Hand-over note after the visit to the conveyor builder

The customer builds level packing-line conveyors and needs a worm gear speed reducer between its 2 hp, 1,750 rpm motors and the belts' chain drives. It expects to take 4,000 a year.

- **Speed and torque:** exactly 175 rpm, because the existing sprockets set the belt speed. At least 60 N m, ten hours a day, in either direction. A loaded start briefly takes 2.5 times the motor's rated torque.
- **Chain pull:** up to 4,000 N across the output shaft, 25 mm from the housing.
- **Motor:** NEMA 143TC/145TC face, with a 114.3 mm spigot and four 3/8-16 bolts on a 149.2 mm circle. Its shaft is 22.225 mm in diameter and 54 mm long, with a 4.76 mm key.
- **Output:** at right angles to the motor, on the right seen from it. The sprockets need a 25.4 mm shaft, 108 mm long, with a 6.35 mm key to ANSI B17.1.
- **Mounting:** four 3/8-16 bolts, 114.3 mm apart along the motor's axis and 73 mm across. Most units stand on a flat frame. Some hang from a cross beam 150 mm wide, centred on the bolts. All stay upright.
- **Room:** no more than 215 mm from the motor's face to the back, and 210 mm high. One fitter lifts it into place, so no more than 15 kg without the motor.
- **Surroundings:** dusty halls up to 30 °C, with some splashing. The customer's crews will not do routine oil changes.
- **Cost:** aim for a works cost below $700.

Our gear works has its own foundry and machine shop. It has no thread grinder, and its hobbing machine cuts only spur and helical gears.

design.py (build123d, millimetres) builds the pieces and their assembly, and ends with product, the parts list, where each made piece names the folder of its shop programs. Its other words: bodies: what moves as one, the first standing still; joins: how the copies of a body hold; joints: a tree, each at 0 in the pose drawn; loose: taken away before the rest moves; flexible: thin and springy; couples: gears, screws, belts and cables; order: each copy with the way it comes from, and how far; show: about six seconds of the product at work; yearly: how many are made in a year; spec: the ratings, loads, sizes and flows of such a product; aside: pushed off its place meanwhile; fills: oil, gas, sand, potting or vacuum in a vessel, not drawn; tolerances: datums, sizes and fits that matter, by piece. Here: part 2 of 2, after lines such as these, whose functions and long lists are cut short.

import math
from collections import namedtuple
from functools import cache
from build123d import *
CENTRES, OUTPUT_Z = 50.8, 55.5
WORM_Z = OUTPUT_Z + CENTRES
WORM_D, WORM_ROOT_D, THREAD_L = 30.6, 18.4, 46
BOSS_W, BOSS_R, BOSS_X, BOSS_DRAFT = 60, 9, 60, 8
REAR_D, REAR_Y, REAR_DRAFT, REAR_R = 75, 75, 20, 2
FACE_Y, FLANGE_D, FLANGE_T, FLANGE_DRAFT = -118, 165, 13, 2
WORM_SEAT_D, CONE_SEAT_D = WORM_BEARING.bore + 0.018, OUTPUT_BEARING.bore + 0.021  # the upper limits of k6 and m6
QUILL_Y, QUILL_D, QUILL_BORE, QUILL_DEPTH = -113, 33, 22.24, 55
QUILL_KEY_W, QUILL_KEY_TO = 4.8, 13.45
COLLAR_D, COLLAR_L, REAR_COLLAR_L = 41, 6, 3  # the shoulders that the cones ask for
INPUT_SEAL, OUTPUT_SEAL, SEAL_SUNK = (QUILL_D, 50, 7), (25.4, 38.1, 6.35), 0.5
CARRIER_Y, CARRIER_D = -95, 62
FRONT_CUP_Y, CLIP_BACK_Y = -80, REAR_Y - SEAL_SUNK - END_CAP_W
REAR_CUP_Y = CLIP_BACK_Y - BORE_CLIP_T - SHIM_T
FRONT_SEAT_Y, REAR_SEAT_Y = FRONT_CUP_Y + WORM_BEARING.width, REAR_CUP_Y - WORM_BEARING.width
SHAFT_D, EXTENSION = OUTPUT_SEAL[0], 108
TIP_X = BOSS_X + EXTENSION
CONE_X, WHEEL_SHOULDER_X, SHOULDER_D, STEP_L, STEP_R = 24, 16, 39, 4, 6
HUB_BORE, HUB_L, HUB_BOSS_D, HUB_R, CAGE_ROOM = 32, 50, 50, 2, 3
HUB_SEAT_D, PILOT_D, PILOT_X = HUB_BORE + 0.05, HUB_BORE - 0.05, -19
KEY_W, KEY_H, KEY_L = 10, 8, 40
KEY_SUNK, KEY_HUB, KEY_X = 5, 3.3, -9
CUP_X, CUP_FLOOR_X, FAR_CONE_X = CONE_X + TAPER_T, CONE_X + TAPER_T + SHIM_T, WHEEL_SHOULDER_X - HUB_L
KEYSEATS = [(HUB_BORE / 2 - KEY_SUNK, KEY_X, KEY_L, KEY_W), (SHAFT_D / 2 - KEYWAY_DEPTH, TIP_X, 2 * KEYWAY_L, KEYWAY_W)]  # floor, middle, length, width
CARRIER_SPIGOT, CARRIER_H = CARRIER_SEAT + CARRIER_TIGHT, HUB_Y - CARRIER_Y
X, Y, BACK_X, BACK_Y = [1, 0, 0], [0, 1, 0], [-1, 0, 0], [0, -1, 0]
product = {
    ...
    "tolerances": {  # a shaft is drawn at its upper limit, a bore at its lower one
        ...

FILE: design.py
        "Worm shaft": {"general": "ISO 2768-mK", "datums": [[WORM_SEAT_D / 2, 0, FRONT_CUP_Y + 7], [WORM_SEAT_D / 2, 0, REAR_CUP_Y - 7], [COLLAR_D / 2 - 1.3, 0, FRONT_SEAT_Y]],
                       "features": [*[{"at": [WORM_SEAT_D / 2, 0, y], "size": "h6", "ra": 0.8} for y in (FRONT_CUP_Y + 7, REAR_CUP_Y - 7)],
                                    {"at": [COLLAR_D / 2 - 1.3, 0, REAR_SEAT_Y], "place": 0.1},
                                    {"at": [QUILL_D / 2, 0, CARRIER_Y + INPUT_SEAL[2] / 2], "size": "h9", "position": 0.03, "ra": 0.4},
                                    {"at": [-QUILL_BORE / 2, 0, QUILL_Y + QUILL_DEPTH / 2], "size": "H7", "position": 0.02, "ra": 0.8},
                                    {"at": [-WORM_D / 2, 0, 0], "size": "h8", "position": 0.03},
                                    *[{"at": [QUILL_KEY_TO - 1, side * QUILL_KEY_W / 2, QUILL_Y + QUILL_DEPTH / 2], "place": 0.015} for side in (-1, 1)]]},
        "Output shaft": {"general": "ISO 2768-mK", "datums": [[CONE_SEAT_D / 2, 0, CUP_X - 7], [CONE_SEAT_D / 2, 0, FAR_CONE_X - 7], [SHOULDER_D / 2 - 1, 0, CONE_X]],
                         "features": [*[{"at": [CONE_SEAT_D / 2, 0, x - 7], "size": "h6", "ra": 0.8} for x in (CUP_X, FAR_CONE_X)],
                                      {"at": [-SHAFT_D / 2, 0, TIP_X - EXTENSION / 2], "size": "h6", "position": 0.02, "ra": 0.4},
                                      {"at": [-HUB_SEAT_D / 2, 0, 0], "size": "h5", "position": 0.02},
                                      {"at": [-PILOT_D / 2, 0, PILOT_X - 5], "size": "h8"},
                                      {"at": [SHOULDER_D / 2 - 1, 0, WHEEL_SHOULDER_X], "place": 0.05},
                                      *[{"at": [floor + 1.5, side * width / 2, middle - length / 4], "place": 0.018} for floor, middle, length, width in KEYSEATS for side in (-1, 1)]]},
        "Worm wheel": {"general": "ISO 2768-mK", "datums": [[-HUB_BORE / 2, 0, 0], [-HUB_BORE / 2 - 3, 0, WHEEL_SHOULDER_X]],
                       "features": [{"at": [-HUB_BORE / 2, 0, 0], "size": "H6"}, {"at": [-HUB_BORE / 2 - 3, 0, FAR_CONE_X], "place": 0.05},
                                    *[{"at": [HUB_BORE / 2 + KEY_HUB / 2, side * KEY_W / 2, 0], "place": 0.015} for side in (-1, 1)]]},
        "Seal carrier": {"general": "ISO 2768-mK", "datums": [[CARRIER_D / 2 - 1, 0, CARRIER_H], [CARRIER_SPIGOT / 2, 0, CARRIER_H + 3]],
                         "features": [{"at": [CARRIER_SPIGOT / 2, 0, CARRIER_H + 3], "size": "h6", "ra": 1.6},
                                      {"at": [INPUT_SEAL[1] / 2, 0, INPUT_SEAL[2] / 2], "size": "H8", "position": 0.05, "ra": 3.2}]},
    },
    "spec": {
        "mates": [["Housing-1", "NEMA 143TC input", [0, FACE_Y, WORM_Z], BACK_Y], ["Housing-1", "3/8-16"]],
        "work": [{"drive": "input", "by": "motor", "out": "output", "travel": 36, "newtons": 70700, "rated": 8130}],  # N mm: 2 hp at 1750 rpm
        "loads": [{"joint": "output", "newton_metres": 70.7},  # and the overhung load, one diameter from the boss
                  {"on": "Output shaft-1", "newtons": 4670, "way": [0, 0, -1], "at": [BOSS_X + SHAFT_D, 0, OUTPUT_Z]}],
        "rpm": 1750,
        "size": [TIP_X + FLANGE_D / 2, REAR_Y - FACE_Y, WORM_Z + FLANGE_D / 2],
        "grams": 12800,
    },
}
